**Kick-off memo: powered slipway trolley, 80 t**

A group of ship-repair yards moves hulls along level slipways with winches and greased cradles. They want a rail trolley that lifts a hull off its blocks, drives it along and sets it down. An unpowered four-wheel trolley follows on the side track. The yards' own fitters will do the repairs.

- Volume and cost: 20 sets (one of each trolley) a year, at a works cost of €55,000 a set.
- Main track: 1,000 mm between rail heads. Side track: 720 mm between rail centres, heads 50 mm wide. Paving lies flush with the rails.
- Rails take 170 kN a wheel. They dip by up to 20 mm in a metre, and the side track twists as much.
- Hulls of up to 80 t stand 1,200 mm above the rails, with bottoms up to 2.5° out of level. Pass beneath and raise them at least 100 mm. A full lift takes 6 minutes at most.
- Haul 80 t over 100 m in 35 minutes while towing the second trolley with 30 t. Allow 2 % rolling resistance.
- Second trolley: at most 620 mm high when lowered. It raises 60 t by 130 mm from the yard's 220 bar oil pump, then holds it for weeks without the pump.
- Proof load: 100 t on the powered trolley, standing.
- Powered trolley within 2,100 mm long and 1,500 mm wide. The set weighs under 4 t.
- The train's control cabinet supplies 400 V three-phase and 24 V by trailing cable, for at most 4 kW of motors. After a power cut or emergency stop, the trolley stops and holds the hull.
- Outdoors in rain and salt air, −25 to 35 °C, four moves a day.

We are a plate and machining shop. Our lathe swings 300 mm and takes 1,000 mm between centres. There is no money for forging or pressing dies.

# The design

## Loads on a level slipway

The hull weighs 785 kN. Table, jack, drive and frame bring the load on the running gear to about 800 kN. Hauling needs (80 + 2.75 + 30 + 0.75) t × 9.81 × 2 % = 22.3 kN, at 2.9 m/min or more.

## Three axles that follow the rails

Two axles would put 812 / 4 = 203 kN on each wheel; the rails take 170. Three axles in a rigid frame would leave one hanging over a 20 mm dip. Springs soft enough to even that out would sink by several times 20 mm under the hull and use up lift.

So axles 1 and 2 share a pivoted balancer, and axle 3 sits in the main frame. The jack stands 312 mm behind the pivot and 588 mm ahead of axle 3. The pivot takes 588/900 × 800 = 523 kN. The wheels carry about 133 kN in front and 140 kN behind.

Each side of the pivot has a 50 mm hardened pin under a bronze saddle 99 mm wide: 261 kN / (50 × 99) = 53 MPa. The saddles meet at ±3°, which is 31 mm over the 600 mm axle pitch.

The idle axles have a 100 mm body. The tread's middle lies 111 mm outside the bearing's, so 133 kN × 111 mm = 14.8 kN m, and 14.8 kN m / 98.2 cm³ = 150 MPa. Spherical roller bearings follow the bow.

## One jack or four

Four 100 mm cylinders have the area of one 200 mm cylinder, but they need their flows matched, and a hull 2.5° out of level loads some before others. One central jack with a spherical seat needs neither matching nor extra valves, which helps the cost aim. The table tilts 4° each way and swivels. The price is that it cannot steady a load far off centre. A hull could tip as soon as it leaves its blocks, so the table needs four screw props on the main frame, turned up as it rises with long cranks from clear of the hull, so that nobody reaches beneath it; their load, and the gap they need over dips, have to be worked out.

- Pressure: 785 kN / 314 cm² = 250 bar, or 252 with the table. The relief valve opens at 280.
- Speed: 1.5 l/min / 314 cm² = 48 mm/min. Pumping at 280 bar takes 0.7 kW; the motor gives 1.1.
- End of stroke: 20 M12 screws hold the gland. Shut-in oil that warms can reach the thermal relief's 330 bar: 1,037 kN / (20 × 84.3 mm²) = 615 MPa, so they are class 10.9, with a proof stress of 830.
- Oil: the tank holds 8.9 l, and the rod displaces 201 cm² × 25 cm = 5 l.

A normally closed seat valve in the barrel's port holds the hull when power fails.

## Turning one axle slowly

Axle 3 needs 22.3 kN × 0.2 m = 4.5 kN m. It carries 280 kN, so level hauling needs a friction of 0.08, and with axles 2 and 3 both climbing at 2 % out of a dip (22.3 + 10.9) / 280 = 0.12. Clean wet rails give that, greasy ones may not: one driven axle will do only if the yards can keep cradle grease off the rails, which is still to be asked.

With a single 57:20 spur pair, the worm gear would have to give about 1,570 N m. Stock size 100 is rated at 700. A second pair, 74:23, brings this to about 490 N m before spur losses. The cost aim favours the stock unit and two plain gear pairs over a large reducer.

| Axis | Needed | Given |
|---|---|---|
| Axle 3 | 4.5 kN m | 22 N m × 367 × 0.63 = 5.1 kN m |
| Jack | 792 kN | 817 kN at 260 bar |

Speed is 950 / 367 × π × 0.4 = 3.25 m/min. The final pair sits in the middle of the track, where the loaded axle bows but does not slope. Shims under the worm gear set the second pair's backlash, then dowels fix it.

## The towed trolley

Its jack also has a 200 mm bore, so both share a piston seal and guide tape. 60 t needs 187 bar. A lock nut on the threaded plunger then carries the load. The plunger cannot steady a hull far off centre either, so props for it have to be worked out too.

The front axle rocks ±3° about a lengthwise pin, 37 mm across the wheels. Its beam is 150 × 126 mm with an 88 mm bore: 149 kN × 359 mm / 377 cm³ = 142 MPa.

## What the shop can make

| Pieces | Material | Process and what it asks |
|---|---|---|
| Frame, balancer, table | S355 | Cut plate and sawn flats, welded; seats machined afterwards |
| Wheels | 42CrMo4 | Sand-cast with rounded corners between hub, web and rim; milled, as 430 and 484 mm exceed the lathe |
| Main axles | 42CrMo4 | 1,156 mm long, so milled, then ground |
| Gears, layshaft | 42CrMo4 | Hobbed and hardened; two blanks, 354 and 304 mm, exceed the lathe, so milled |
| Axle boxes | S355 | Turned; the 298 mm flange just fits the lathe |
| Upper pivot saddles | Phosphor bronze | Milled |
| Main jack | S355 barrel, 42CrMo4 ram | Turned and ground; ram hard-chromed |
| Small barrel | 42CrMo4 | Bored from solid; open bore hard-chromed |
| Table top | Oak, 86 mm | Sawn and grooved; replaceable |
| Oil pipes | Stainless 316 | Bent from 8 × 1.5 tube |

At 20 sets a year, plate needs no patterns or dies. Only the wheels repay a pattern. Motors, worm gear, coupling, pump, valves, bearings, seals and chain are bought in standard sizes that yard fitters can replace.

## Cable and oil lines

An arm on the far side carries the 16-pole inlet and holds the trailing cable outside the wheels. A fixed cable runs to a terminal box on the rear cross wall, and smaller cables go on to motors, brake, solenoids and emergency stop. Pump, valve block and tank sit together at the front, so only two pipes run to the jack.

## Building and servicing

1. Weld and machine the frames, then fit the terminal box.
2. Lift axle 3 and the layshaft in together, in mesh. Add worm gear, hood lid, pan, motor and wheels.
3. Lower in the jack, bolt it from below, and fit the pump unit.
4. Bolt the idle axles into the balancer, join it to the frame with the pivot pins, and add table and timber.
5. Build the towed trolley separately.

The axle boxes lie in half seats that open downward, so an idle wheelset comes out after eight bolts once the frame is raised. Four bolts release the gear pan, also with the frame raised.

## Check against the brief

| Target | Verdict |
|---|---|
| Track fit | Met: flange faces 992 mm apart on the main track; 62 mm between flanges on the side track |
| Flush paving | Met on sound track with grooves for the wheel flanges: 13 mm under the gear pan, less as wheels wear. Missed where a rail has sunk 20 mm below its paving: can the yards grind it down there? Larger wheels would cost pull |
| 170 kN a wheel | Met at work with the hull's weight over the jack: 140 kN, and 149 kN under the towed trolley. To be worked out for a hull that leans on its props: 65 mm toward axle 3 is the most, at (312 + 65) / 900 × 800 / 2 + 2 for the wheelset = 170 kN. Missed under the 100 t proof load: 174 kN at axle 3, so that load needs test rails of its own |
| 20 mm dips and side-track twist | Met where both main rails dip together: 23 mm at the worst place, under axle 2, where the frame tilts against the balancer; 37 mm of twist |
| Pass under 1,200 mm, raise 100 | Met: 1,087 mm lowered; raises by 137 over the jack. If the 1,200 mm is measured at the table's low edge under a hull 2.5° out of level, it still raises by about 110; oak of 66 mm, not 86, would leave about 90 |
| 2.5° hull bottom | Met: 4°, free after 60 mm of lift, when the table's hooks clear the lift valve by 14 mm. On level rails 3° would do, but axle 3 in a 20 mm dip tilts the frame by another 1.3°: 2.5 + 1.3 = 3.8°. The table's hub is 310 mm wide inside, so its foot, 332 mm below the seat's centre, swings in to 155 − 332 × sin 4° = 132 mm from the axis and clears the jack's neck of 128 mm radius; at 300 mm wide it would swing in to 127 |
| Full lift in 6 min | Met: 5.2 min, and under 6 if the pump leaks up to 12 % |
| 100 m in 35 min | Met: 31 min |
| Pull | To be tested: 25 kN against 22.3, on rails kept free of grease; the 0.63 efficiency is an estimate, and the tow line between the trolleys is not yet designed |
| Towed trolley: height, lift, 60 t | Met: 546 mm, 150 mm, 187 bar |
| Holding for weeks | Met: lock nut, 52 mm of thread engaged at full stroke |
| 100 t proof load | To be tested |
| Length and width | Met: 1,908 × 1,358 mm, with cable arm |
| Set under 4 t | Met as drawn: 3.5 t, estimated, which leaves 0.5 t for props and thicker plate |
| 4 kW of motors | Met: 3.3 kW |
| Stop and hold | To be tested: spring brake and seat valve |
| Weather, four moves a day | To be tested, once fatigue is worked out at the axles' fillets and keyed wheel seats and at the frame's welds |
| €55,000 | Not costed. Plate frames, one driven axle, the stock worm gear and shared seals serve it; the milled axles work against it |

Trade-offs I accept:

- Spare pull covers a slope of only 0.3 %; climbing out of a 20 mm dip draws briefly on the motor's peak torque.
- The powered trolley has no freedom to follow twist across its track. This stays open: if the yards find that one main rail dips alone, single wheels could pass 170 kN and axle 3 needs a rocking mount.
- Peak stress at 80 t is estimated at 252 MPa in the main frame and 216 MPa in the balancer. The proof load adds a quarter, so the frame needs strain gauges. At 345 / 252 = 1.37 the main frame lacks the usual 1.5 against yield, so its plate must be thicker at the peak, for 345 / 1.5 = 230 MPa at most.
- The pump lifts only about 89 t, so the proof load must be set on the raised jack.
- The table must be turned square before the last 60 mm of lowering. Nothing in the model enforces this yet; it needs a guide, or a switch that stops the jack.
- The lift valve has a space of 46 × 54 × 100 mm. Common valves with this sandwich plate are about 200 mm long, so that purchase is open: find a shorter valve or move the block clear of the table.

Open points, not yet in the model that follows:

- Props against tipping on both trolleys, and thicker plate at the main frame's peak stress. Both needs are missed until the props' load and gap, and the plate's place and thickness, are worked out: these hold up its release.
- The guide or switch that keeps the table square as it comes down, and a lift valve that fits.

design.py (build123d, millimetres) builds the pieces and their assembly, and ends with product, the parts list, where each made piece names the folder of its shop programs. Its other words: bodies: what moves as one, the first standing still; joins: how the copies of a body hold; joints: a tree, each at 0 in the pose drawn; after: joints that move first; holds_by: the pair that keeps a setting, or hand, or load; stops: copies that meet at the end of a range; couples: gears, screws, belts and cables; rolls: how it runs on the floor; cables: drawn only; order: each copy with the way it comes from, and how far; show: about six seconds of the product at work; comes_out: pulls right out; along: threaded on before the wire is fixed; beside: lies by the product; carries: the load of its use; yearly: how many are made in a year; spec: the ratings, loads, sizes and flows of such a product; turn: leaves its place by turning; drives: what moves each axis; tools: tool points with their payload; unit: two parts of one bought reducer or screw. Part 1 of 6:

FILE: design.py
"""Self-propelled slipway trolley of 80 t, and the four-wheel trolley of the same train.

x runs along the rails from the pump end to the drive end, with axle 2 at x = 0; the wheel flanges stand on z = 0.
Sizes across the track (_Y) are distances from its middle. In an outline, a third number rounds the corner, or chamfers it if negative.
"""
import math
from collections import namedtuple

from build123d import *


def polar(radius, angle, centre=(0, 0)):
    return centre[0] + radius * math.cos(math.radians(angle)), centre[1] + radius * math.sin(math.radians(angle))


Circle_of = namedtuple("Circle_of", "radius count start")  # a bolt circle
Key = namedtuple("Key", "width height length sunk")  # DIN 6885 A
Spherical = namedtuple("Spherical", "bore outer width corner roller count")
Taper = namedtuple("Taper", "bore outer width cone cup corner roller count angle lean apex reach")

# ---- Standard parts
PITCH = {4: 0.7, 5: 0.8, 6: 1, 8: 1.25, 10: 1.5, 12: 1.75, 16: 2}
CLEAR = {4: 4.5, 5: 5.5, 6: 6.6, 8: 9, 10: 11, 12: 13.5, 16: 17.5}  # ISO 273, medium
HEX_HEAD = {6: (10, 4), 8: (13, 5.3), 10: (16, 6.4), 12: (18, 7.5), 16: (24, 10)}  # ISO 4017: across flats, height
CAP_HEAD = {4: (7, 3), 5: (8.5, 4), 6: (10, 5), 8: (13, 6), 10: (16, 8), 12: (18, 10), 16: (24, 14)}  # ISO 4762: head, socket
SUNK_HEAD = 2.24  # ISO 10642: head over thread diameter
AXLE_BEARING = Spherical(110, 170, 45, 2, 14, 24)  # 23022
GREASE_GROOVE, GREASE_HOLES, GREASE_HOLE_D = (1.5, 8.3), 3, 4.5  # W33, in its outer ring; the groove's depth and width
LAY_BEARING = Spherical(55, 100, 25, 1.5, 11, 17)  # 22211
HUB_BEARING = Taper(80, 140, 28.25, 26, 22, 2, 14.1, 21, 15.996, 14.195, -202.961, 224.28)  # 30216
AXLE_SEAL, LAY_SEAL, HUB_SEAL = (120, 150, 12), (65, 85, 10), (100, 120, 12)  # DIN 3760
WHEEL_KEY, AXLE_GEAR_KEY, LAY_KEY = Key(25, 14, 90, 9), Key(32, 18, 70, 11), Key(25, 14, 45, 9)
PINION_KEY, WORM_KEY, CHAIN_KEY = Key(12, 8, 45, 5), Key(8, 7, 50, 4), Key(6, 6, 20, 3.5)
PRESS, SEAT, SLIP = 0.05, 0.02, 0.1  # on the diameter: hubs, seats of bearings (m6), spigots
FLOAT, LOCATING_RING_T = 3.1, 3  # room to each side of an outer ring; rings take it up on the near side, the far bearing floats with the welded frame
GASKET, SHIM = 0.5, 0.5  # the fitter picks the shim that leaves a pair of taper bearings 0.05 to 0.1 of end play
DOWEL_D, DOWEL_L = 12, 35  # ISO 2338

# ---- Wheelsets
AXLE_PITCH, AXLE_Z = 600, 215
AXLE_X = (-AXLE_PITCH, 0, AXLE_PITCH)
AXLE_TURN = (-7, -50, -33)  # where each keyway stands
AXLE_D, AXLE_END_Y, AXLE_SHOULDER_Y, AXLE_FILLET = 100, 578, 328, 6  # 80 t bend the body by 150 MPa
WHEEL_SEAT_D, WHEEL_STEP_Y, JOURNAL_FILLET = 90, 468, 1.8
GEAR_SEAT_D, GEAR_SEAT_L, GEAR_RAMP, GEAR_PRESS = 130, 86, 14, 0.09  # the drive axle keeps the seals' diameter up to its gear
END_BOLTS = Circle_of(25, 3, 60)
END_PLATE_D, END_PLATE_T, LOCK_PLATE_AF, LOCK_PLATE_T = 100, 8, 76, 2
WHEEL_Y, WHEEL_W, TREAD_R, WHEEL_FLANGE_R, WHEEL_FLANGE_T = 475, 110, 200, 215, 21  # flange faces 992 apart for 1000 gauge
RIM_R, HUB_R, HUB_L, WHEEL_WEB = 178, 70, 105, (55, 80)
WHEEL_HOLES, WHEEL_HOLE_D, WHEEL_RIB_T = Circle_of(126, 6, 0), 54, 20
WHEEL_KEY_Y = WHEEL_Y + HUB_L / 2
BEARING_Y = 407  # inner face of the axle bearings
BOX_Y, BOX_D, BOX_END_Y, BOX_END_D = 352, 236, 468, 216
BOX_FLANGE_Y, BOX_FLANGE_T, BOX_FLANGE_R, BOX_FLANGE_SPAN = 425, 20, 149, 80
BOX_BOLT_R, BOX_BOLT_ANGLES, BOX_LEAN, SEAT_LEAN = 135, (-67.5, -22.5, 22.5, 67.5), 22.5, 32
BOX_BORE, BOX_NIPPLE_Y = AXLE_BEARING.outer + 0.04, 431  # the bore is G7; the nipple meets the bearing's groove over its whole float
BOX_COVER_T, BOX_COVER_BOLTS, BOX_COVER_BORE, BOX_COVER_RECESS = 12, Circle_of(103, 8, 0), 126, (140, 4)

# ---- Balancer; its outlines are measured from the pivot along x
PIVOT_X, PIVOT_Z, PIVOT_RANGE = -AXLE_PITCH / 2, 436, 3
BEAM_Y, FLANGE_W, FLANGE_T = 415, 100, 12  # flanges of all four side beams
OUTSIDE_Y = BEAM_Y + FLANGE_W / 2
BALANCER_WEB_T, BALANCER_TOP, BALANCER_BOTTOM = 45, 393, 97
BALANCER_WEB_Y = BOX_FLANGE_Y - BALANCER_WEB_T
BALANCER_SHOULDER, BALANCER_TIP, BALANCER_HEEL, BALANCER_SOLE = (349, BALANCER_TOP), (442, 300), 233, 205
BALANCER_RIB_X, BALANCER_HOOK_Z = 82, 380
CROSS_WEB_T, CROSS_TOP, CROSS_FLANGE_W = 40, 345, 80
HOOK_T, HOOK_TIP_Y, HOOK_ROOT, HOOK_DROP, HOOK_EYE_D = 20, 535, 50, 80, 24
BUFFER_Y, BUFFER_ANGLE, BUFFER_CAP = 405, (60, 80, 8), (76, 100, 10)
FRONT_BUFFER_X, FRONT_BUFFER_Z, REAR_BUFFER_X, REAR_BUFFER_Z = -813, 392, 1075, 386
SADDLE_L, SADDLE_GAP, SADDLE_SCREWS = 120, 3.2, (84, 74)  # the saddles meet at the end of the balancer's swing
SADDLE_H = PIVOT_Z - SADDLE_GAP / 2 - BALANCER_TOP - FLANGE_T
SADDLE_SEAT, SADDLE_SEAT_L, SADDLE_SCREW_GRIP = 1, 124, 16  # both seats are faced in one line after welding
PIN_D, PIN_OUT = 50, 8  # 262 kN press it into the bronze with 53 MPa
PIN_END_D, PIN_WASHER, PIN_SCREWS, PIN_GREASE_Y = 44, (56, 5), Circle_of(15.5, 2, 0), (380, 415, 450)
EYE_W, EYE_REACH, LOWER_EYE_T, UPPER_EYE_T, EYE_PLAY, EYE_POCKET = 60, 29, 18, 22, 1, (80, 9)  # each saddle has an eye round the pin
INSIDE_Y = BEAM_Y - FLANGE_W / 2
PIN_END_Y = INSIDE_Y - LOWER_EYE_T

# ---- Main frame; outlines are (x, z)
WEB_Y, WEB_T, DOUBLER_T = 393, 20, 12
WEB_OUT_Y = WEB_Y + WEB_T
BEAM_BOTTOM, BEAM_TOP = 479, 648
NOSE, BROW, CREST, TAIL = (-378, 580), (-294, BEAM_TOP), (410, BEAM_TOP), (750, 308)
KNEE, FOOT, HEEL = (88, BEAM_BOTTOM), (470, 97), (533, 97)
DOUBLER_X, DOUBLER_Z, DOUBLER_CLIP = 290, 442, 72
BOTTOM_FLANGE_END, WEB_SEAM = 195, (0.5, 0.3)  # the web is one plate, and its seam over the flange's end an engraved line
STIFFENER_X, GUSSET_X, FRAME_HOOK_X, FRAME_HOOK_Z, DIAGONAL_FOOT = (-150, 58), -293, 147, 632, (194, 373)
JACK_X, FLOOR_Z, FLOOR_T, FLOOR_W = 12, 402, 60, 350
SOCKET_D, SOCKET_WALL, SOCKET_TOP, SOCKET_RING_T = 330, 20, 738, 10
SOCKET_PLAY = 1  # the jack touches only the laser-cut ring on top of the tube
WALL_T, WALL_KEEL, WALL_KNEE, WALL_FLANGE = 30, (112, 372), (310, BEAM_BOTTOM), (148, 60)
CABLE_WAY_Y, SOCKET_DRAIN_Z, SOCKET_DRAIN_D = 330, 416, 10
LOWER_DECK_X, TOP_DECK_X, TOP_DECK_T, TOP_DECK_W = (-211, 237), (-204, 222), 15, 924
DECK_Z = BEAM_TOP + FLANGE_T + TOP_DECK_T
REAR_FLANGE_X, ROOT_FACE = LOWER_DECK_X[1], 4  # the rear top flanges butt on the deck, and their bevels are filled with weld
FORK_PLAY = 0.5  # of the web in the bottom flange's fork
SOCKET_GUSSET, SOCKET_GUSSET_T, SOCKET_GUSSET_ANGLE = (55, 28), 15, 20  # width and chamfer
BOSS_D = 30
BOSSES = Circle_of(SOCKET_D / 2 + BOSS_D / 2, 6, 0)
ARM_Y, ARM_T, ARM_X, ARM_BOTTOM, ARM_ROOT_Z, ARM_RIB_Z = 402, 10, (-717, NOSE[0] - FLANGE_T), 476, 590, 517
PUMP_BAR, PUMP_BAR_X, PUMP_BAR_TOP = (50, 16), (-692, -445), 531
REAR_PLATE = (220, 800)
STRUT, STRUT_WALL, STRUT_DOWN, STRUT_Y = 60, 5, 175, 47  # along the rear plate; to each side of the motor
STRUT_VENT_D, STRUT_VENT_DOWN = 6, 20  # each closed strut vents and drains through the plate
MOTOR_SHELF_X, MOTOR_SHELF_W, SHELF_T, PROP_L = (590, 918), 240, 12, 60
GEAR_SHELF_X, GEAR_SHELF_Y, GEAR_SHELF_T, GEAR_GUSSET = (250, 542), 170, 16, (130, 90)
CABLE_ARM_X, CABLE_ARM_Z, CABLE_ARM_TIP, CABLE_ARM_EYE = 215, (490, 634), (760, 60), 24  # it holds the trailing cable outside the wheels

# ---- Travel drive, 367 : 1
BACKLASH = 0.15  # off each wheel's teeth
FINAL_MODULE, FINAL_TEETH, FINAL_FACE = 6, (20, 57), 80
SECOND_MODULE, SECOND_TEETH, SECOND_FACE, SECOND_Y = 4, (23, 74), 50, 125
WORM_RATIO, WORM_RISE = 40, 100  # a bought worm gear of size 100
PULLER_HOLES, PULLER_HOLE_D = Circle_of(110, 4, 45), 25
LAY_ANGLE = 150  # from axle 3
# The final pair stands in the middle of the track, where the loaded axle bows but does not slope.
FINAL_EASE, SECOND_EASE = 0.3, 0.4  # on the centre distances, for the bow of axle and layshaft
LAY_X, LAY_Z = polar(FINAL_MODULE * sum(FINAL_TEETH) / 2 + FINAL_EASE, LAY_ANGLE, (AXLE_PITCH, AXLE_Z))
OUTPUT_Z = LAY_Z + SECOND_MODULE * sum(SECOND_TEETH) / 2 + SECOND_EASE
WORM_Z = OUTPUT_Z + WORM_RISE
DRIVE_Y = -235
LAY_BEARING_Y, LAY_PINION_FACE = 363, 90  # the layshaft ends inside the webs, so that it goes in with its gear on
LAY_D, LAY_BODY_Y, LAY_SEAT_D, LAY_SHOULDER_D, LAY_PRESS = 90, 340, 95, 102, 0.07
HOUSING_D, HOUSING_END_Y, HOUSING_FLANGE_D, HOUSING_FLANGE_T, HOUSING_FLAT = 140, 445, 196, 12, 78
HOUSING_NOSE_D, HOUSING_NOSE_Y = 130, 348
HOUSING_SCREWS, LAY_COVER_BOLTS = Circle_of(84, 4, 45), Circle_of(60, 6, 0)
LAY_COVER_D, LAY_COVER_T, LAY_DOME_D, LAY_DOME_H, LAY_NIPPLE_AT = 136, 8, 95, 19, (32, 105)
CASE_L, CASE_W, CASE_BELOW, CASE_ABOVE = 230, 100, 105, 174  # from the worm wheel's axis
CASE_FEET, CASE_FOOT, CASE_FOOT_HOLES = 180, (45, 16), (184, 144)
CASE_BOLTS, CASE_DOWELS = (202, 60), (-70, 70)  # the dowels' holes are reamed through shelf and case once the second pair meshes
GEAR_SHIM = (28, 3)  # changed for others until the second pair has its backlash
CASE_PLUG_Z, BREATHER_Z = (-72, WORM_RISE - 62), 135  # drain, level plug and filler
SIDE_COVER_D, SIDE_COVER_T, SIDE_COVER_BOSS, SIDE_COVER_BOLTS = 204, 8, (90, 30), Circle_of(94, 6, 0)
END_COVER_D, END_COVER_T, END_COVER_BOLTS = 94, 12, Circle_of(39, 4, 45)
OUTPUT_D, PINION_SEAT_D, PINION_FACE, WORM_JOURNAL_D = 45, 42, 54, 30
GEAR_GUARD_X, GEAR_GUARD_W, GEAR_GUARD_RETURN = (-135, 234), 92, (160, 80)
SPARE_HOLE_D, GEAR_GUARD_HOLES, SHELF_HOLE_X = 9, ((171, 10), (171, 86)), 665  # in guard and motor shelf, for cable clips
HOOD_Y, HOOD_T, HOOD_TOP, HOOD_FRONT_X, HOOD_BEND = (-GEAR_SHELF_Y, 66), 4, 590, 310, 40  # hood and pan shut both spur pairs in
HOOD_OPENING, HOOD_LID, HOOD_LID_SCREWS = (104, 78), (134, 94), 120  # the pinion comes in through it
PAN_R, PAN_LAP, PAN_PLAY, PAN_END, SHAFT_GAP = (162, 187), (26, 14), 0.3, 40, 3  # radii about layshaft and axle; the pan's and the hood's share of the lap
COUPLING_X, COUPLING_D, COUPLING_HUB_D, COUPLING_STEPS, COUPLING_PINS = 565, 115, 62, (47, 83, 85, 110, 126), Circle_of(42, 6, 30)
COUPLING_NOSE_D = 50  # the motor's half reaches into the other
MOTOR_X, MOTOR_D, MOTOR_L, MOTOR_NECK, MOTOR_SEAMS = 693, 216, 344, 32, (52, 212)  # from the shaft's shoulder
MOTOR_SHAFT_D, MOTOR_SHAFT_L, MOTOR_HEIGHT, MOTOR_C, MOTOR_FOOT_HOLES, MOTOR_FOOT_HOLE_D = 28, 60, 112, 70, (140, 190), 12  # IEC 60072 frame 112 M, B3
MOTOR_FOOT_X, MOTOR_FOOT, MOTOR_BOX_X, MOTOR_BOX = MOTOR_C + MOTOR_FOOT_HOLES[0] / 2, (164, 230, 14), 93, (68, 76, 150)
MOTOR_SHIM = (40, 2)  # changed for others until the coupling runs true
MOTOR_SHELF_Z = WORM_Z - MOTOR_HEIGHT - MOTOR_SHIM[1]
GEAR_SHELF_Z = OUTPUT_Z - CASE_BELOW - GEAR_SHIM[1]

# ---- Jack: 80 t and the table take 252 bar; it works at up to 260, and the relief valve opens at 280
BORE_D, ROD_D, STROKE = 200, 160, 250
BARREL_D, BARREL_NECK_D, BARREL_TOP, JACK_BOLTS = 276, 256, 830, Circle_of(85, 4, 45)
BASE_T, BASE_SPIGOT, BASE_SCREWS, BASE_SCREW_GRIP = 30, 12, Circle_of(119, 12, 15), 13
BARREL_Z, RAM_Z = FLOOR_Z + BASE_T, FLOOR_Z + BASE_T + BASE_SPIGOT
PISTON_H, PISTON_STEP, RAM_TOP = 98, 9, 898
GLAND_Z, GLAND_SCREWS = RAM_Z + PISTON_H + STROKE, Circle_of(114, 20, -2)  # the screws take the whole force at the end of the stroke
GLAND_T, GLAND_SCREW_GRIP = 64, 49
PISTON_SEAL, BAND, ROD_SEAL, WIPER, O_RING = (10, 16), (1.5, 25), (7.5, 12), (5, 6), (192, 5)  # depth and width; bore and cord
BACK_UP_T = 1.5  # the ring under the base's O-ring, which bears the full pressure
PISTON_SEAL_Z, ROD_SEAL_Z, WIPER_Z, GLAND_RING_Z = 69, 6, 93, 20
PISTON_BAND_Z, ROD_BAND_Z = (13, 41), (37, 65)  # at full stroke the outer bands are 150 apart
LOWER_PORT_Z, UPPER_PORT_Z, UPPER_PORT_ANGLE, PORT_HOLE_D = 449, 715, -11, 22
CROSS_DRILLING_Z = GLAND_Z - 6
SEAT_R, SEAT_D, SEAT_H, SEAT_FLOOR, SEAT_PRESS = 200, 146, 28, 15, 0.09  # a bronze dish, sunk in the rod
SEAT_Z = RAM_TOP - SEAT_H
SEAT_CENTRE_Z, TABLE_TILT = SEAT_Z + SEAT_FLOOR + SEAT_R, 4
PIVOT_D, PIVOT_CAP_D, PIVOT_RIM, PIVOT_BOLTS = 290, 190, 38, Circle_of(120, 4, 0)
TABLE_KEEPER_R, TABLE_KEEPER_PLAY = 140, 0.5  # the keeper's head lies over a second dish with the same centre, so the table tilts and turns but cannot lift
TABLE_KEEPER_STEM, TABLE_KEEPER_HEAD, TABLE_KEEPER_L = 26, 66, 91
PIVOT_GREASE_Z, PIVOT_GREASE_R, PIVOT_GREASE_ANGLE, PIVOT_GREASE_HOLE = 942, 60, 30, 22

# ---- Table
TABLE_AF, TABLE_CLIP, TABLE_Z, TABLE_T = 1070, 200, 965, 16
RING_R, RING_T, RING_H, RING_SEAM = 510, 15, 65, 165
TABLE_HUB_D, TABLE_HUB_WALL, TABLE_HUB_Z, HUB_FLANGE_D, HUB_FLANGE_T = 354, 22, 773, 450, 20
RIBS, RIB_T, RIB_FOOT_R, RIB_SLOPE, RIB_FLANGE = 6, 20, 237, 27.5, (308, 85, 15)
CORNER_GUSSET, CORNER_GUSSET_ANGLE, TABLE_HOOK_L = (87, 60), 13, 143
BAR_W, BAR_H, BAR_PITCH, BAR_L, EDGE_BAR_Y, EDGE_BAR_GAP = 45, 35, 114, (964, 800, 300), 495, 40
BEAMS, TIMBER_T, TIMBER_GAP = 8, 86, 0.25
TIMBER_Z, BEAM_PITCH = TABLE_Z + TABLE_T + BAR_H, TABLE_AF / BEAMS
GROOVE_Y, GROOVE_W, GROOVE_DEPTH, STRIP_W, STRIP_T = 360, 50, 40, 49.8, 12
BEAM_X = [(k + 0.5) * BEAM_PITCH for k in range(BEAMS // 2)]
TIMBER_BOLT_X = (-BEAM_X[3], -BEAM_X[0], BEAM_X[0], BEAM_X[3])
TIMBER_SLOT = (32, 14)  # the outer bolts pass through slots, so that the oak can swell

# ---- Pump unit
BED_X, BED_Y, BED_T = (-722, -418), (-135, 365), 12
BED_Z = PUMP_BAR_TOP + BED_T
BED_SCREW_X, BED_SCREW_Y = (PUMP_BAR_X[0] - 12, PUMP_BAR_X[1] + 12), ((-120, 345), (-120, 70))
PUMP_MOTOR_X, PUMP_MOTOR_Y, PUMP_MOTOR_Z = -635, -10, 645  # its output face
PUMP_MOTOR_FOOT_X, PUMP_MOTOR_FOOT, PUMP_MOTOR_HOLES, PUMP_MOTOR_BOX_X = 46, (102, 200, 16), (72, 172), 227
CHAIN_TAKE_UP = 8  # of the slots in the gear motor's foot
CHAIN_X, CHAIN_PITCH, CHAIN_LINKS, CHAIN_ROLLER, CHAIN_SLOPE = -719, 9.525, 64, 6.35, -10  # 06B-1
SPROCKET_TEETH, SPROCKET_BORE, SPROCKET_T, SPROCKET_L, SPROCKET_HUB_D = 15, 20, 5.3, 25, 34
CHAIN_CENTRES = (CHAIN_LINKS - SPROCKET_TEETH) / 2 * CHAIN_PITCH
PUMP_Y, PUMP_Z = polar(CHAIN_CENTRES, CHAIN_SLOPE, (PUMP_MOTOR_Y, PUMP_MOTOR_Z))
PUMP_D, PUMP_L, PUMP_FLANGE, PUMP_BOLTS, PUMP_OUTLET = 76, 96, (108, 8), Circle_of(47, 4, 45), (-615, 196, 634)
TANK_X, TANK_Y, TANK_TOP, TANK_T, TANK_FRONT_T, TANK_TOP_T = (-686, -420), (95, 356), 670, 5, 8, 10
PUMP_X, PUMP_INLET_DROP = TANK_X[0] - GASKET, 18
HATCH_AT, HATCH, HATCH_T, HATCH_MARGIN = (-608, 222), (148, 126), 6, 8
HATCH_GASKET_T, HATCH_GASKET_SET = 2, 1.7  # the rubber is squeezed by 15%
HATCH_Z = TANK_TOP + HATCH_GASKET_SET
# The sump brings the tank to 8.9 l, of which the rod takes 5; with it off, a hand reaches the pipes in the tank
SUMP_AT, SUMP, SUMP_WALL, SUMP_FLOOR_T, SUMP_FLANGE, SUMP_MARGIN = (-568, 226), (150, 200, 50), 5, 8, (192, 252), 10
SUMP_FLANGE_Z = PUMP_BAR_TOP - HATCH_GASKET_SET - HATCH_T
SUMP_FLOOR_Z = SUMP_FLANGE_Z - SUMP[2]
STRAINER_Z, DIPSTICK_L = SUMP_FLOOR_Z + 10, 110
FILLER_AT, TANK_UNION_AT = (-466, 250), (-442, 171)
TANK_DRAIN_AT, TANK_UNION_TAIL, TANK_PIPE_Z = (-540, 160), 30, 600
BLOCK_X, BLOCK_Y, BLOCK_H = (-682, -522), (297, 355), 60
BLOCK_Z = TANK_TOP + GASKET
BLOCK_TOP = BLOCK_Z + BLOCK_H
VALVE_AT, VALVE, VALVE_PLUG, VALVE_PLUG_Z = (-548, 325), (46, 54, 100), 28, (-8, 92)
# The valve's face is ISO 4401-03-02-0-05: ports P, T, A and B, then four M5, in the standard's coordinates
VALVE_PORTS, VALVE_SCREWS, VALVE_MIDDLE = ((21.5, 25.9), (21.5, 5.1), (12.7, 15.5), (30.2, 15.5)), ((0, 0), (40.5, -0.75), (40.5, 31.75), (0, 31)), (20.25, 15.5)
PORT_P, PORT_T, PORT_A, PORT_B, *VALVE_SCREW_AT = [(VALVE_AT[0] + VALVE_MIDDLE[1] - y, VALVE_AT[1] + VALVE_MIDDLE[0] - x) for x, y in VALVE_PORTS + VALVE_SCREWS]
VALVE_RING, VALVE_RING_SEAT = (9.25, 1.78), (12.8, 1.35)  # bore and cord; diameter and depth
# The relief valve's cavity is ISO 7789 20-01-0-07, as (diameter, depth); the gallery meets its nose, and its side drains to the tank
CAVITY_MOUTH, CAVITY_THREAD, CAVITY_CHAMBER, CAVITY_NOSE = (21.8, 3.5), (20, 14), (18.5, 20.5), (15, 32)
RELIEF_RING, RELIEF_RING_DEPTH, NOSE_RING, NOSE_RING_DEPTH = (17, 2.5), 2.2, (12, 1.78), 26
RING_LEAD_IN = (1.5, 20)  # length and angle, ISO 3601-2; its edges are polished round
CAVITY_LEAD_INS = ((CAVITY_MOUTH[0], 0), (CAVITY_NOSE[0], CAVITY_CHAMBER[1]))  # the bore of each ring, and the depth at which it starts
GALLERY_Y, GALLERY_Z = PORT_P[1], 696  # the inlet lies 20 lower, under the cavity
RELIEF_X, RELIEF_DRAIN_Y, RELIEF_DRAIN_Z, BLOCK_SCREWS, TANK_MOUTH_AT, TANK_MOUTH_D = -655, 309, 713.5, ((-672, 345), (-590, 307)), (-545, 330), 34
GAUGE_AT, GAUGE_Z, GAUGE_D, GAUGE_ARM, GAUGE_ARM_Z = (-626, 262), 813, 70, 24, 715
GUARD_X, GUARD_T, GUARD_BOTTOM, GUARD_NEAR, GUARD_FAR = -742, 2, 563, (-72, 735, 62), (266, 657, 22)
GUARD_WIDTHS, GUARD_STEP, GUARD_HOLE_D = (103, 44), 164, 48
GUARD_POSTS, POST_D = ((174, 652), (114, 629)), 14
GUARD_FLOOR_W, GUARD_CUP, GUARD_FOOT_X, GUARD_FOOT = 38, (56, 11), -655, (16, 60)  # floor and cup keep fingers from the chain
PIPE_D, PIPE_WALL, PIPE_BEND = 8, 1.5, 20
UNION_HEX, UNION_STUD, UNION_NECK, NUT_GRIP = 8, 10, 50, 8  # ISO 8434-1, 8 L, M14 x 1.5
UNION_H = UNION_HEX + UNION_STUD
HOLDING_VALVE_L, HOLDING_COIL = 103, (76, 34, 62)  # the coil hangs under it: place, diameter and drop

# ---- Wiring
TERMINAL_AT, TERMINAL_BOX, TERMINAL_SCREWS, TERMINAL_LID = (160, 560), (180, 120, 70), (140, 96), 20
GLAND_HEIGHT, GLAND_ROW, GLAND_L = 42, (-45, -15, 15, 45), 24
EARTH_AT, EARTH_LUG = (215, 455), (10, 1.7, 18, 5.5)  # palm's width and thickness, reach, tube
SUPPLY_AT, SUPPLY_SOCKET, SUPPLY_SCREWS, SUPPLY_EAR_T = (550, 558), (56, 92, 68), (45, 105), 5
STOP_AT, STOP_SCREWS = (330, 405), ((20, 27), (-20, -27))

# ---- Small trolley, measured from its jack; it stands on a track of its own
SMALL_X, SMALL_Y = 1470, -1030
SMALL_AXLE_X, SMALL_AXLE_Z, SMALL_WHEEL_Y, ROCK_RANGE = 325, 242, 359, 3
SMALL_TREAD_R, SMALL_WHEEL_W, SMALL_FLANGE_T, SMALL_RIM_R, SMALL_WEB_T = 225, 92, 15, 203, 22
SMALL_HUB_R, SMALL_HUB_L, SMALL_COVER_D, SMALL_COVER_T, SMALL_COVER_BOLTS = 110, 100, 194, 8, Circle_of(85, 6, 15)
HUB_DOME = SMALL_COVER_T + 2
HUB_SHOULDER, HUB_SHOULDER_D, WASHER_D, WASHER_T, WASHER_SCREWS = 10, 126, 100, 16, Circle_of(27, 4, 45)
STUB_Y, STUB_D, STUB_BEVEL, STUB_SEAL_Y, FIXED_AXLE_D = 250, 120, 20, 290, 135
SMALL_DECK_X, SMALL_DECK_W, SMALL_DECK_Z, SMALL_DECK_T, SMALL_DECK_CLIP, SMALL_DECK_NOTCH = (-473, 407), 486, 396, 10, 58, (22, 224)
PAD, PAD_T, TAB = 320, 8, (26, 60, 8)
SIDE_Y, SIDE_T, SIDE_BOTTOM = 140, 20, 115
LUG = ((-557, 204, 60), (-557, 110, 45), (-523, 76, 30), (-459, 76, 30), (-412, SIDE_BOTTOM))
LUG_AT, LUG_BUSH = (-507, 124), (70, 48, 30)
ROCKER_W, ROCKER_H, ROCKER_PLAY, PIN_WALL_Z = 126, 150, 1, 154
ROCKER_PIN_D, ROCKER_PIN_OUT, ROCKER_BUSH_D, KEEPER_Y, KEEPER, KEEPER_BOLTS = 80, 22, 88, 32, (37, 135, 10), (52, 48)
SMALL_FLOOR_Z, SMALL_FLOOR_T, SMALL_BARREL_D, SMALL_BARREL_TOP, SMALL_BARREL_FLOOR, SMALL_BOLTS = 145, 30, 262, 470, 33, Circle_of(112, 4, 45)
SMALL_WELD_ROOM = 10  # the barrel's foot is bevelled clear of the floor's welds
PLUNGER_D, PLUNGER_PITCH, PLUNGER_TOP, PLUNGER_RECESS, SMALL_STROKE = 198, 6, 563, (110, 52), 150  # thread and stroke
PLUNGER_PISTON, PLUNGER_SEAL_Z, PLUNGER_BAND_Z, PLUNGER_SCRAPER_Z = 138, 50, (19, 100), 129
SPILL_HOLE_D, SPILL_ANGLE = 4, 45  # lets the oil out before the plunger can leave the barrel
LOCK_NUT_D, LOCK_NUT_H, TOMMY_HOLES, TOMMY_D, TOMMY_Z = 270, 63, Circle_of(135, 6, 30), 16, 35
SMALL_PORT_Z, SMALL_NECK, RISER_Y = 184, 32, 222


# ---------------------------------------------------------------- Sketches, holes and patterns

ON_BASE = (Align.CENTER, Align.CENTER, Align.MIN)
HANGING = (Align.CENTER, Align.CENTER, Align.MAX)
OVER = Rot(180, 0, 0)


def outline(points, plane=Plane.XY):
    with BuildSketch(plane) as sketch:
        Polygon(*[p[:2] for p in points], align=None)
        for x, y, size in (p for p in points if len(p) == 3):
            corner = sketch.vertices().sort_by_distance((x, y, 0))[0]
            if size > 0:
                fillet(corner, size)
            else:
                chamfer(corner, -size)
    return sketch.sketch


def half_section(points):
    """An outline of (radius, height), to be revolved about z."""
    return outline(points, Plane.XZ)


def both_halves(points):
    """The points, then their mirror images across the y axis."""
    return [*points, *[(-p[0], *p[1:]) for p in reversed(points)]]


def mirrored(points):
    """The profile of a shaft's other end."""
    return [(p[0], -p[1], *p[2:]) for p in reversed(points)]


def around(circle, z=0):
    return [Pos(*polar(circle.radius, circle.start + 360 * k / circle.count), z) for k in range(circle.count)]


def grid(size, z=0, centre=(0, 0)):
    return [Pos(centre[0] + i * size[0] / 2, centre[1] + j * size[1] / 2, z) for i in (-1, 1) for j in (-1, 1)]


def turned_over(places):
    return [place * OVER for place in places]


def radial(radius, z, angle=0):
    """A place on a round face, with its z pointing outward."""
    return Rot(0, 0, angle) * Pos(radius, 0, z) * Rot(0, 90, 0)


def facing(at, way, across=None):
    return Plane(origin=at, x_dir=across, z_dir=way).location


def core_size(d, pitch=None):
    return {8: 6.8, 12: 10.2}.get(d, d - PITCH[d]) if pitch is None else d - pitch


def drilled(d, depth):
    Cylinder(d / 2, depth, align=HANGING, mode=Mode.SUBTRACT)


def tapped(d, depth, pitch=None):
    """A blind thread, with its core hole three pitches deeper."""
    drilled(d, depth)
    drilled(core_size(d, pitch), depth + 3 * (pitch or PITCH[d]))


def countersunk(d, depth):
    drilled(CLEAR[d], depth)
    Cone(CLEAR[d] / 2, SUNK_HEAD * d / 2, (SUNK_HEAD * d - CLEAR[d]) / 2, align=HANGING, mode=Mode.SUBTRACT)


def led_in(d, length, angle):
    Cone(d / 2, d / 2 + length * math.tan(math.radians(angle)), length, align=HANGING, mode=Mode.SUBTRACT)


def key_seat(key, shaft_d, z):
    """Where a key lies on a shaft along z: on its floor, on the +x side."""
    return radial(shaft_d / 2 - key.sunk, z)


def shaft_keyway(key, shaft_d, z):
    with BuildSketch(Plane(key_seat(key, shaft_d, z))) as sketch:
        SlotOverall(key.length, key.width)
    extrude(sketch.sketch, amount=key.height, mode=Mode.SUBTRACT)


def keyway_top(key, shaft_d):
    return shaft_d / 2 + key.height - key.sunk + 0.3


def hub_keyway(key, shaft_d):
    Box(keyway_top(key, shaft_d), key.width, 400, align=(Align.MIN, Align.CENTER, Align.CENTER), mode=Mode.SUBTRACT)


def teeth_outline(module, teeth, plane=Plane.XY):
    """Involute teeth of 20 degrees, the first on +x, with the root that the hob's rounded tip leaves."""
    involute = lambda a: math.tan(a) - a
    pitch, nose, depth, land = module * teeth / 2, 0.2 * module, 1.05 * module, 0.19 * module + BACKLASH / 2
    base, tip = pitch * math.cos(math.radians(20)), pitch + module
    half = lambda r: math.degrees((math.pi * module / 2 - BACKLASH) / (2 * pitch) + involute(math.radians(20)) - involute(math.acos(min(base / r, 1))))
    root = []
    for slope in map(math.radians, (0, 25, 45, 60, 70)):
        x, y = depth * math.tan(slope) + nose * math.sin(slope), pitch - depth - nose * math.cos(slope)
        root.append((math.hypot(x, y), 180 / teeth - math.degrees(math.atan2(x, y) - (depth * math.tan(slope) - land) / pitch)))
    flank = [root[-1], *[(r, half(r)) for r in (root[-1][0] + (tip - root[-1][0]) * f for f in (0.1, 0.3, 0.6, 1))]]
    with BuildLine(mode=Mode.PRIVATE) as tooth:
        for side in (-1, 1):
            for curve in (root, flank):
                Spline(*[polar(r, side * angle) for r, angle in curve])
        ThreePointArc(polar(tip, -half(tip)), (tip, 0), polar(tip, half(tip)))
        ThreePointArc(polar(*root[0]), polar(root[0][0], 180 / teeth), polar(root[0][0], 360 / teeth - root[0][1]))
    with BuildSketch(plane) as sketch:
        add(Face(Wire([edge.rotate(Axis.Z, 360 * k / teeth) for k in range(teeth) for edge in tooth.edges()])))
    return sketch.sketch


# ---------------------------------------------------------------- Plain shapes that many pieces share

def flat(length, width, thick):
    """A rectangle of plate or bar, from the middle of one end along x."""
    with BuildPart() as piece:
        Box(length, width, thick, align=(Align.MIN, Align.CENTER, Align.MIN))
    return piece.part


def plate(points, thick):
    with BuildPart() as piece:
        extrude(outline(points), amount=thick)
    return piece.part


def sleeve(outer, bore, length, lead_in=0):
    corner = (-lead_in,) if lead_in else ()
    with BuildPart() as piece:
        revolve(half_section([(bore / 2, 0, *corner), (outer / 2, 0, *corner), (outer / 2, length, *corner), (bore / 2, length, *corner)]), Axis.Z)
    return piece.part


def pierced_disc(outer, bore, bolts, d, thick):
    """A gasket or shim with holes for screws of that size."""
    with BuildPart() as piece:
        with BuildSketch():
            Circle(outer / 2)
            if bore:
                Circle(bore / 2, mode=Mode.SUBTRACT)
            with Locations(*around(bolts)):
                Circle(CLEAR[d] / 2, mode=Mode.SUBTRACT)
        extrude(amount=thick)
    return piece.part


# ---------------------------------------------------------------- Fasteners, bearings and seals

def make_hex_bolt(d, length):
    across, height = HEX_HEAD[d]
    with BuildPart() as bolt:
        with BuildSketch():
            RegularPolygon(across / 2, 6, major_radius=False)
        extrude(amount=height)
        Cone(0.475 * across + 1.732 * height, 0.475 * across, height, align=ON_BASE, mode=Mode.INTERSECT)
        revolve(half_section([(0, 0), (0, -length), (d / 2, -length, -0.6), (d / 2, 0)]), Axis.Z)
    return bolt.part


def make_cap_screw(d, length):
    head, socket = CAP_HEAD[d]
    with BuildPart() as screw:
        revolve(half_section([(0, d), (0, -length), (d / 2, -length, -0.6), (d / 2, 0), (head / 2, 0), (head / 2, d, -d / 10)]), Axis.Z)
        with BuildSketch(Plane.XY.offset(d)):
            RegularPolygon(socket / 2, 6, major_radius=False)
        extrude(amount=-d / 2, mode=Mode.SUBTRACT)
    return screw.part


def make_sunk_screw(d, length):
    head = SUNK_HEAD * d / 2
    with BuildPart() as screw:
        revolve(half_section([(0, 0), (0, -length), (d / 2, -length, -0.6), (d / 2, d / 2 - head), (head, 0)]), Axis.Z)
        with BuildSketch():
            RegularPolygon((CAP_HEAD[d][1] - 2 + (d < 10)) / 2, 6, major_radius=False)
        extrude(amount=-0.36 * d, mode=Mode.SUBTRACT)
    return screw.part


def make_set_screw(d, length, socket):
    with BuildPart() as screw:
        revolve(half_section([(0, 0), (0, -length), (d / 2, -length, -0.6), (d / 2, 0)]), Axis.Z)
        with BuildSketch():
            RegularPolygon(socket / 2, 6, major_radius=False)
        extrude(amount=-length / 2, mode=Mode.SUBTRACT)
    return screw.part


def make_nut(d, height):
    with BuildPart() as nut:
        with BuildSketch():
            RegularPolygon(HEX_HEAD[d][0] / 2, 6, major_radius=False)
            Circle(d / 2, mode=Mode.SUBTRACT)
        extrude(amount=height)
    return nut.part


def make_timber_nut():
    with BuildPart() as nut:
        add(make_nut(12, 10.8))
        revolve(half_section([(6, 10.8), (8.45, 10.8), (7.2, 14.4), (6, 14.4)]), Axis.Z)
    return nut.part


def make_dowel():
    with BuildPart() as pin:
        revolve(half_section([(0, 0), (DOWEL_D / 2, 0, -1.2), (DOWEL_D / 2, DOWEL_L, -1.2), (0, DOWEL_L)]), Axis.Z)
    return pin.part


def make_key(key):
    with BuildPart() as piece:
        with BuildSketch():
            SlotOverall(key.length, key.width)
        extrude(amount=key.height)
    return piece.part


def make_grease_nipple():
    with BuildPart() as nipple:
        revolve(half_section([(1.25, -5.5), (5, -5.5, -0.6), (5, 0), (3, 0), (3, 3), (2.45, 4.4), (2.45, 5.8), (3.25, 6.8), (3.25, 7.9), (1.6, 10.5), (0, 10.5), (0, 3), (1.25, 3)]), Axis.Z)
        with BuildSketch():
            RegularPolygon(5.5, 6, major_radius=False)
            Circle(1.25, mode=Mode.SUBTRACT)
        extrude(amount=3)
    return nipple.part


def raceway(size):
    return (size.bore + size.outer) / 4 + size.roller / 2 + 1


def make_spherical_outer_ring(size):
    with BuildPart() as ring:
        revolve(half_section([(0, 0), (size.outer / 2, 0, size.corner), (size.outer / 2, size.width, size.corner), (0, size.width)]), Axis.Z)
        with Locations((0, 0, size.width / 2)):
            Sphere(raceway(size), mode=Mode.SUBTRACT)
    return ring.part


def make_grooved_outer_ring(size):
    """Grease runs round it, and through its holes to between the rows of rollers."""
    r, middle = size.outer / 2, size.width / 2
    with BuildPart() as ring:
        add(make_spherical_outer_ring(size))
        revolve(half_section(groove(r, middle - GREASE_GROOVE[1] / 2, GREASE_GROOVE)), Axis.Z, mode=Mode.SUBTRACT)
        with Locations(*[radial(r, middle, 360 * k / GREASE_HOLES) for k in range(GREASE_HOLES)]):
            drilled(GREASE_HOLE_D, size.roller)
    return ring.part


def make_spherical_inner_ring(size):
    """With its two rows of barrel rollers."""
    pitch, half, r = raceway(size) - size.roller / 2 - 0.05, 0.18 * size.width, size.roller / 2
    lean, crown = math.degrees(math.asin(0.24 * size.width / pitch)), 0.6 * half ** 2 / pitch
    with BuildPart(mode=Mode.PRIVATE) as roller:
        with BuildSketch(Plane.XZ):
            with BuildLine():
                Polyline((r - crown, half), (0, half), (0, -half), (r - crown, -half))
                ThreePointArc((r - crown, -half), (r, 0), (r - crown, half))
            make_face()
        revolve(axis=Axis.Z)
    with BuildPart() as ring:
        revolve(half_section([(size.bore / 2, 0, size.corner), (pitch - r + 1, 0), (pitch - r + 1, size.width), (size.bore / 2, size.width, size.corner)]), Axis.Z)
        with Locations(*[Pos(0, 0, size.width / 2) * Rot(0, 0, 360 * (k + row / 4) / size.count) * Rot(0, row * lean, 0) * Pos(pitch, 0, 0) for row in (-1, 1) for k in range(size.count)]):
            add(roller.part)
    return ring.part


def make_taper_outer_ring(size):
    """Its back lies on z = 0."""
    slope = math.tan(math.radians(size.angle))
    with BuildPart() as ring:
        revolve(half_section([(0.04 - size.apex * slope, 0), (size.outer / 2, 0, size.corner), (size.outer / 2, size.cup), (0.04 + (size.cup - size.apex) * slope, size.cup)]), Axis.Z)
    return ring.part


def make_taper_inner_ring(size):
    """With its rollers; its back lies at the bearing's width."""
    half = math.radians(size.angle - size.lean)
    slope, long = math.tan(math.radians(size.lean) - half), 0.68 * size.cone
    low, high = size.width - 0.87 * size.cone, size.width - 0.19 * size.cone
    r_low, r_high = (low - size.apex) * slope + 0.3, (high - size.apex) * slope + 0.3
    front, rib = size.width - size.cone, 0.35 * size.roller
    with BuildPart() as ring:
        revolve(half_section([(size.bore / 2, front), (r_low, front), (r_low, low), (r_high, high), (r_high + rib, high), (r_high + rib, size.width), (size.bore / 2, size.width, size.corner)]), Axis.Z)
        with Locations(*[Rot(0, 0, 360 * k / size.count) * Pos(0, 0, size.apex) * Rot(0, size.lean, 0) * Pos(0, 0, size.reach) for k in range(size.count)]):
            Cone((size.reach - long / 2) * math.tan(half), (size.reach + long / 2) * math.tan(half), long)
    return ring.part


def make_shaft_seal(size):
    """Its back lies on z = 0, and its lip points along z."""
    r, room, w = size[0] / 2, (size[1] - size[0]) / 2, size[2]
    case = [(0.93, 0), (1, 0.1), (1, 0.9), (0.93, 1), (0.76, 1), (0.72, 0.95), (0.72, 0.28)]
    lip = [(0.3, 0.28), (0.25, 0.42), (0.3, 0.56), (0.4, 0.66), (0.36, 0.88), (0.3, 0.95), (0.23, 0.95), (0, 0.72), (0.205, 0.28), (0.22, 0)]
    with BuildPart() as seal:
        revolve(half_section([(r + a * room, b * w) for a, b in case] + [(r + a * w, b * w) for a, b in lip]), Axis.Z)
    return seal.part


def make_cup_seal(bore, depth, width):
    """A U-cup, open toward z = 0, with its lips drawn as they press."""
    r = bore / 2
    with BuildPart() as seal:
        revolve(half_section([(r - 0.5, 0.15 * width), (r + 0.25 * depth, 0), (r + depth / 2, width / 2), (r + 0.75 * depth, 0), (r + depth + 0.5, 0.15 * width), (r + depth, width), (r, width)]), Axis.Z)
    return seal.part


def make_piston_seal():
    r, (depth, width) = BORE_D / 2, PISTON_SEAL
    with BuildPart() as seal:
        revolve(half_section([(r - depth, 0), (r - 0.5, 0), (r + 1.2, 0.3 * width), (r + 1.2, 0.7 * width), (r - 0.5, width), (r - depth, width)]), Axis.Z)
    return seal.part


def make_o_ring(size):
    with BuildPart() as ring:
        Torus(sum(size) / 2, size[1] / 2)
    return ring.part


# ---------------------------------------------------------------- Wheelsets

def wheel_section(stock=0):
    """Rim, web and hub as cast, without the bore; stock is left on the faces that are cut."""
    low, high = WHEEL_WEB
    return [(0, -stock), (HUB_R, -stock), (HUB_R + 3, low, 8), (RIM_R - 6, low, 8), (RIM_R, 0, 3), (WHEEL_FLANGE_R - 0.3, 0, 9), (WHEEL_FLANGE_R, WHEEL_FLANGE_T / 2),
            (WHEEL_FLANGE_R - 0.3, WHEEL_FLANGE_T, 8), (TREAD_R + 1.6 * stock, WHEEL_FLANGE_T, 5 - stock), (TREAD_R + stock, WHEEL_W + stock, -3), (RIM_R, WHEEL_W + stock),
            (RIM_R - 6, high, 10), (HUB_R + 3, high, 10), (HUB_R, HUB_L + stock), (0, HUB_L + stock)]


def wheel_blank(stock=0):
    with BuildPart() as wheel:
        revolve(half_section(wheel_section(stock)), Axis.Z)
        rib = outline([(-WHEEL_RIB_T / 2 + 1.5, 8, 4), (WHEEL_RIB_T / 2 - 1.5, 8, 4), (WHEEL_RIB_T / 2, WHEEL_WEB[0] + 0.1, 5), (WHEEL_RIB_T / 2 + 8, WHEEL_WEB[0] + 0.1),
                       (0, WHEEL_WEB[0] + 5), (-WHEEL_RIB_T / 2 - 8, WHEEL_WEB[0] + 0.1), (-WHEEL_RIB_T / 2, WHEEL_WEB[0] + 0.1, 5)], Plane.YZ.offset(HUB_R - 5))
        for k in range(WHEEL_HOLES.count):
            extrude(Rot(0, 0, 360 * (k + 0.5) / WHEEL_HOLES.count) * rib, amount=RIM_R - HUB_R + 10)
    return wheel.part


def make_wheel():
    bore = (WHEEL_SEAT_D - PRESS) / 2
    with BuildPart() as wheel:
        add(wheel_blank())
        revolve(half_section([(0, 0), (bore + 1.5, 0), (bore, 1.5), (bore, HUB_L), (0, HUB_L)]), Axis.Z, mode=Mode.SUBTRACT)
        with Locations(*around(WHEEL_HOLES, WHEEL_W)):
            drilled(WHEEL_HOLE_D, WHEEL_W)
        hub_keyway(WHEEL_KEY, WHEEL_SEAT_D)
    return wheel.part


def axle_section(middle):
    """Each end has the shoulder on which the inner seal runs, the bearing's seat and the wheel's seat; middle is the profile between the shoulders."""
    journal, seat = (AXLE_BEARING.bore + SEAT) / 2, (WHEEL_SEAT_D + SEAT) / 2
    end = [(AXLE_SEAL[0] / 2, BEARING_Y, -1), (journal, BEARING_Y, JOURNAL_FILLET), (journal, WHEEL_STEP_Y, -2), (seat, WHEEL_STEP_Y, AXLE_FILLET), (seat, AXLE_END_Y, -3), (0, AXLE_END_Y)]
    return half_section([*mirrored(end), *mirrored(middle), *middle, *end])


AXLE_WAIST = [(AXLE_D / 2, AXLE_SHOULDER_Y, AXLE_FILLET), (AXLE_SEAL[0] / 2, AXLE_SHOULDER_Y, -1)]
GEAR_SEAT = [(GEAR_SEAT_D / 2, GEAR_SEAT_L / 2), (AXLE_SEAL[0] / 2, GEAR_SEAT_L / 2 + GEAR_RAMP, AXLE_FILLET)]


def axle(middle):
    with BuildPart() as shaft:
        revolve(axle_section(middle), Axis.Z)
        for side in (-1, 1):
            shaft_keyway(WHEEL_KEY, WHEEL_SEAT_D, side * WHEEL_KEY_Y)
        with Locations(*around(END_BOLTS, AXLE_END_Y), *turned_over(around(END_BOLTS, -AXLE_END_Y))):
            tapped(12, 22)
    return shaft.part


def make_axle():
    return axle(AXLE_WAIST)


def make_drive_axle():
    """The gear is shrunk onto a raised seat, clear of all others."""
    with BuildPart() as shaft:
        add(axle(GEAR_SEAT))
        shaft_keyway(AXLE_GEAR_KEY, GEAR_SEAT_D, 0)
    return shaft.part


def make_outer_collar():
    return sleeve(AXLE_SEAL[0], AXLE_BEARING.bore + SLIP, WHEEL_Y - BEARING_Y - AXLE_BEARING.width, 1)


def locating_ring(bearing):
    """It touches the outer ring only."""
    return sleeve(bearing.outer - 1, bearing.outer - 14, LOCATING_RING_T)


def make_axle_locating_ring():
    return locating_ring(AXLE_BEARING)


def box_bolt_places(z):
    return [Pos(*polar(BOX_BOLT_R, angle), z) for angle in BOX_BOLT_ANGLES]


def box_flange_waste():
    """What is milled off the flange where it would stand beyond the web."""
    heel = BOX_D / 2 + 1
    touch = BOX_FLANGE_SPAN + math.degrees(math.acos(heel / BOX_FLANGE_R))
    with BuildSketch(Plane.XY.offset(BOX_FLANGE_Y - BOX_Y)) as sketch:
        Circle(BOX_FLANGE_R + 1)
        with BuildLine():
            for side in (-1, 1):
                Line(polar(BOX_FLANGE_R, side * BOX_FLANGE_SPAN), polar(heel, side * touch))
            ThreePointArc(polar(heel, touch), (-heel, 0), polar(heel, -touch))
            ThreePointArc(polar(BOX_FLANGE_R, BOX_FLANGE_SPAN), (BOX_FLANGE_R + 0.5, 0), polar(BOX_FLANGE_R, -BOX_FLANGE_SPAN))
        make_face(mode=Mode.SUBTRACT)
    return sketch.sketch


def make_axle_box():
    flange, end, shoulder = BOX_FLANGE_Y - BOX_Y, BOX_END_Y - BOX_Y, BEARING_Y + AXLE_BEARING.width + FLOAT - BOX_Y
    seal = AXLE_SEAL[1] / 2
    with BuildPart() as box:
        revolve(half_section([(BOX_BORE / 2, 0, -1), (BOX_D / 2, 0, -1), (BOX_D / 2, flange), (BOX_FLANGE_R, flange, -0.5), (BOX_FLANGE_R, flange + BOX_FLANGE_T, -0.5),
                              (BOX_END_D / 2, flange + BOX_FLANGE_T), (BOX_END_D / 2, end, -2), (seal, end, -1), (seal, shoulder), (BOX_BORE / 2, shoulder)]), Axis.Z)
        extrude(box_flange_waste(), amount=BOX_FLANGE_T, mode=Mode.SUBTRACT)
        with Locations(*box_bolt_places(flange + BOX_FLANGE_T)):
            drilled(16, BOX_FLANGE_T)
        with Locations(*turned_over(around(BOX_COVER_BOLTS))):
            tapped(10, 22)
        with Locations(radial(BOX_D / 2 + 1, BOX_NIPPLE_Y - BOX_Y, 180)):
            tapped(10, 8, 1)
            drilled(5, (BOX_D - AXLE_BEARING.outer) / 2 + 3)
    return box.part


COVER_SEAL_Y = BEARING_Y - FLOAT - AXLE_SEAL[2] - 1  # next to the bearing, where the bowed axle still runs true

def make_box_cover():
    spigot, reach, floor = (AXLE_BEARING.outer - SLIP) / 2, BOX_COVER_T + BEARING_Y - BOX_Y - FLOAT, BOX_COVER_T + COVER_SEAL_Y - BOX_Y
    seal, (recess, depth) = AXLE_SEAL[1] / 2, BOX_COVER_RECESS
    with BuildPart() as cover:
        revolve(half_section([(recess / 2, 0, -1), (BOX_D / 2, 0, -2), (BOX_D / 2, BOX_COVER_T), (spigot, BOX_COVER_T), (spigot, reach, -1), (seal, reach, -1),
                              (seal, floor), (BOX_COVER_BORE / 2, floor), (BOX_COVER_BORE / 2, depth), (recess / 2, depth)]), Axis.Z)
        with Locations(*around(BOX_COVER_BOLTS, BOX_COVER_T)):
            drilled(CLEAR[10], BOX_COVER_T)
    return cover.part


def make_end_plate():
    with BuildPart() as disc:
        revolve(half_section([(0, 0), (END_PLATE_D / 2, 0), (END_PLATE_D / 2, END_PLATE_T, -1.5), (0, END_PLATE_T)]), Axis.Z)
        with Locations(*around(END_BOLTS, END_PLATE_T)):
            drilled(CLEAR[12], END_PLATE_T)
    return disc.part


def make_lock_plate():
    with BuildPart() as lock:
        with BuildSketch():
            RegularPolygon(LOCK_PLATE_AF / 2, 6, major_radius=False, rotation=30)
            with Locations(*around(END_BOLTS)):
                Circle(CLEAR[12] / 2, mode=Mode.SUBTRACT)
        extrude(amount=LOCK_PLATE_T)
    return lock.part


# ---------------------------------------------------------------- Balancer

def seat_lips(x):
    """The ends of the half seat of an axle box, which opens downward and toward +x: the outer, then the inner."""
    return [polar(BOX_D / 2, SEAT_LEAN + turn, (x, AXLE_Z)) for turn in (0, 180)]


def seat_holes(x, side=1):
    return [polar(BOX_BOLT_R, 90 + side * BOX_LEAN + angle, (x, AXLE_Z)) for angle in BOX_BOLT_ANGLES]


def make_balancer_web():
    axle = AXLE_PITCH / 2
    with BuildPart() as web:
        with BuildSketch():
            add(outline(both_halves([(BALANCER_HEEL, BALANCER_BOTTOM), *seat_lips(axle)[::-1], BALANCER_TIP, BALANCER_SHOULDER])))
            with Locations((axle, AXLE_Z), (-axle, AXLE_Z)):
                Circle(BOX_D / 2, mode=Mode.SUBTRACT)
            with Locations(*seat_holes(axle), *seat_holes(-axle, -1)):
                Circle(CLEAR[16] / 2, mode=Mode.SUBTRACT)
        extrude(amount=BALANCER_WEB_T)
    return web.part


def make_balancer_top_flange():
    return flat(2 * BALANCER_SHOULDER[0], FLANGE_W, FLANGE_T)


def make_balancer_bottom_flange():
    return flat(2 * BALANCER_SOLE, FLANGE_W, FLANGE_T)


def make_balancer_slope_flange():
    return flat(math.dist(BALANCER_SHOULDER, BALANCER_TIP), FLANGE_W, FLANGE_T)


def make_balancer_rib():
    return flat(BALANCER_TOP - BALANCER_BOTTOM, OUTSIDE_Y - BOX_FLANGE_Y, FLANGE_T)


def make_cross_web():
    return flat(2 * BALANCER_WEB_Y, CROSS_TOP - BALANCER_BOTTOM, CROSS_WEB_T)


def make_cross_top_flange():
    return flat(2 * BALANCER_WEB_Y, CROSS_FLANGE_W, FLANGE_T)


def make_cross_bottom_flange():
    return flat(2 * BEAM_Y - FLANGE_W, CROSS_FLANGE_W, FLANGE_T)


def hook(length):
    """A lashing hook with an eye, from the top of its root."""
    with BuildPart() as piece:
        extrude(outline([(0, 0), (0, -HOOK_ROOT), (length - 26, -HOOK_ROOT, 8), (length - 14, -HOOK_DROP), (length, -HOOK_DROP), (length, 0, 32)]), amount=HOOK_T)
        with Locations((length - 32, -HOOK_ROOT / 2, HOOK_T)):
            drilled(HOOK_EYE_D, HOOK_T)
    return piece.part


def make_balancer_hook():
    return hook(HOOK_TIP_Y - BOX_FLANGE_Y)


FRONT_BUFFER_ROOT = PIVOT_X - sum(BALANCER_TIP) - FLANGE_T * math.sqrt(2) + FRONT_BUFFER_Z
REAR_BUFFER_ROOT = sum(TAIL) + FLANGE_T * math.sqrt(2) - REAR_BUFFER_Z


def buffer(length, hand):
    """An angle along hand * x, mitred at its root to lie on a sloping flange."""
    w, h, t = BUFFER_ANGLE
    with BuildPart() as bar:
        extrude(outline([(0, 0), (w, 0), (w, t), (t, t), (t, h), (0, h)], Plane.YZ), amount=hand * length)
        split(bisect_by=Plane(origin=(0, 0, 0), z_dir=(hand, 0, -1)))
    return bar.part


def make_near_front_buffer():
    return buffer(FRONT_BUFFER_ROOT - FRONT_BUFFER_X, -1)


def make_far_front_buffer():
    return buffer(FRONT_BUFFER_ROOT - FRONT_BUFFER_X, 1)


def make_near_rear_buffer():
    return buffer(REAR_BUFFER_X - REAR_BUFFER_ROOT, 1)


def make_far_rear_buffer():
    return buffer(REAR_BUFFER_X - REAR_BUFFER_ROOT, -1)


def make_buffer_cap():
    w, h, t = BUFFER_CAP
    return plate(both_halves([(w / 2, -h / 2, -12), (w / 2, h / 2, -12)]), t)


SADDLE_AXIS = SADDLE_H + SADDLE_GAP / 2


UPPER_SADDLE_H, UPPER_SADDLE_AXIS = SADDLE_H + SADDLE_SEAT, SADDLE_AXIS + SADDLE_SEAT
FROM_INSIDE = (Align.CENTER, Align.MIN, Align.MIN)


def eye_pocket():
    width = UPPER_EYE_T + 2 * EYE_PLAY
    with BuildSketch() as sketch:
        with Locations((0, width / 2)):
            RectangleRounded(EYE_POCKET[0], width, EYE_POCKET[1])
    return sketch.sketch


def make_lower_saddle():
    """From its back, at the flange's inner edge; +y is outward. Its eye stands inboard, and the pin is tight in it."""
    with BuildPart() as block:
        with Locations((0, -LOWER_EYE_T, 0)):
            Box(SADDLE_L, LOWER_EYE_T + FLANGE_W, SADDLE_H, align=FROM_INSIDE)
            Box(EYE_W, LOWER_EYE_T, SADDLE_AXIS + EYE_REACH, align=FROM_INSIDE)
        extrude(eye_pocket(), amount=SADDLE_H, mode=Mode.SUBTRACT)
        with Locations(facing((0, FLANGE_W, SADDLE_AXIS), (0, 1, 0))):
            drilled(PIN_D, FLANGE_W)
            drilled(PIN_END_D - PRESS, FLANGE_W + LOWER_EYE_T)
    return block.part


def make_upper_saddle():
    """From its back, at the flange's inner edge; +y is outward. It bears over its whole length, and its eye hangs in the lower saddle's pocket."""
    with BuildPart() as block:
        with Locations((0, EYE_PLAY, 0)):
            Box(SADDLE_L, FLANGE_W - EYE_PLAY, UPPER_SADDLE_H, align=FROM_INSIDE)
            Box(EYE_W, UPPER_EYE_T, UPPER_SADDLE_AXIS + EYE_REACH, align=FROM_INSIDE)
        with Locations(facing((0, FLANGE_W, UPPER_SADDLE_AXIS), (0, 1, 0))):
            drilled(PIN_D + SLIP, FLANGE_W)
        with Locations(*grid(SADDLE_SCREWS, UPPER_SADDLE_H, (0, FLANGE_W / 2))):
            drilled(CLEAR[12], UPPER_SADDLE_H)
            drilled(20, UPPER_SADDLE_H - SADDLE_SCREW_GRIP)
    return block.part


PIN_END = Pos(0, 0, SHIM - LOWER_EYE_T) * OVER  # it stops short, so that the washer draws the shoulder against the eye
PIN_GREASE_HOLES = [radial(PIN_D / 2, y - INSIDE_Y, 90) for y in PIN_GREASE_Y]


def pivot_pin_section():
    end, out = PIN_END.position.Z, FLANGE_W + PIN_OUT
    return half_section([(0, end), (PIN_END_D / 2, end, -1.5), (PIN_END_D / 2, 0), (PIN_D / 2, 0, -1), (PIN_D / 2, out, -1), (0, out)])
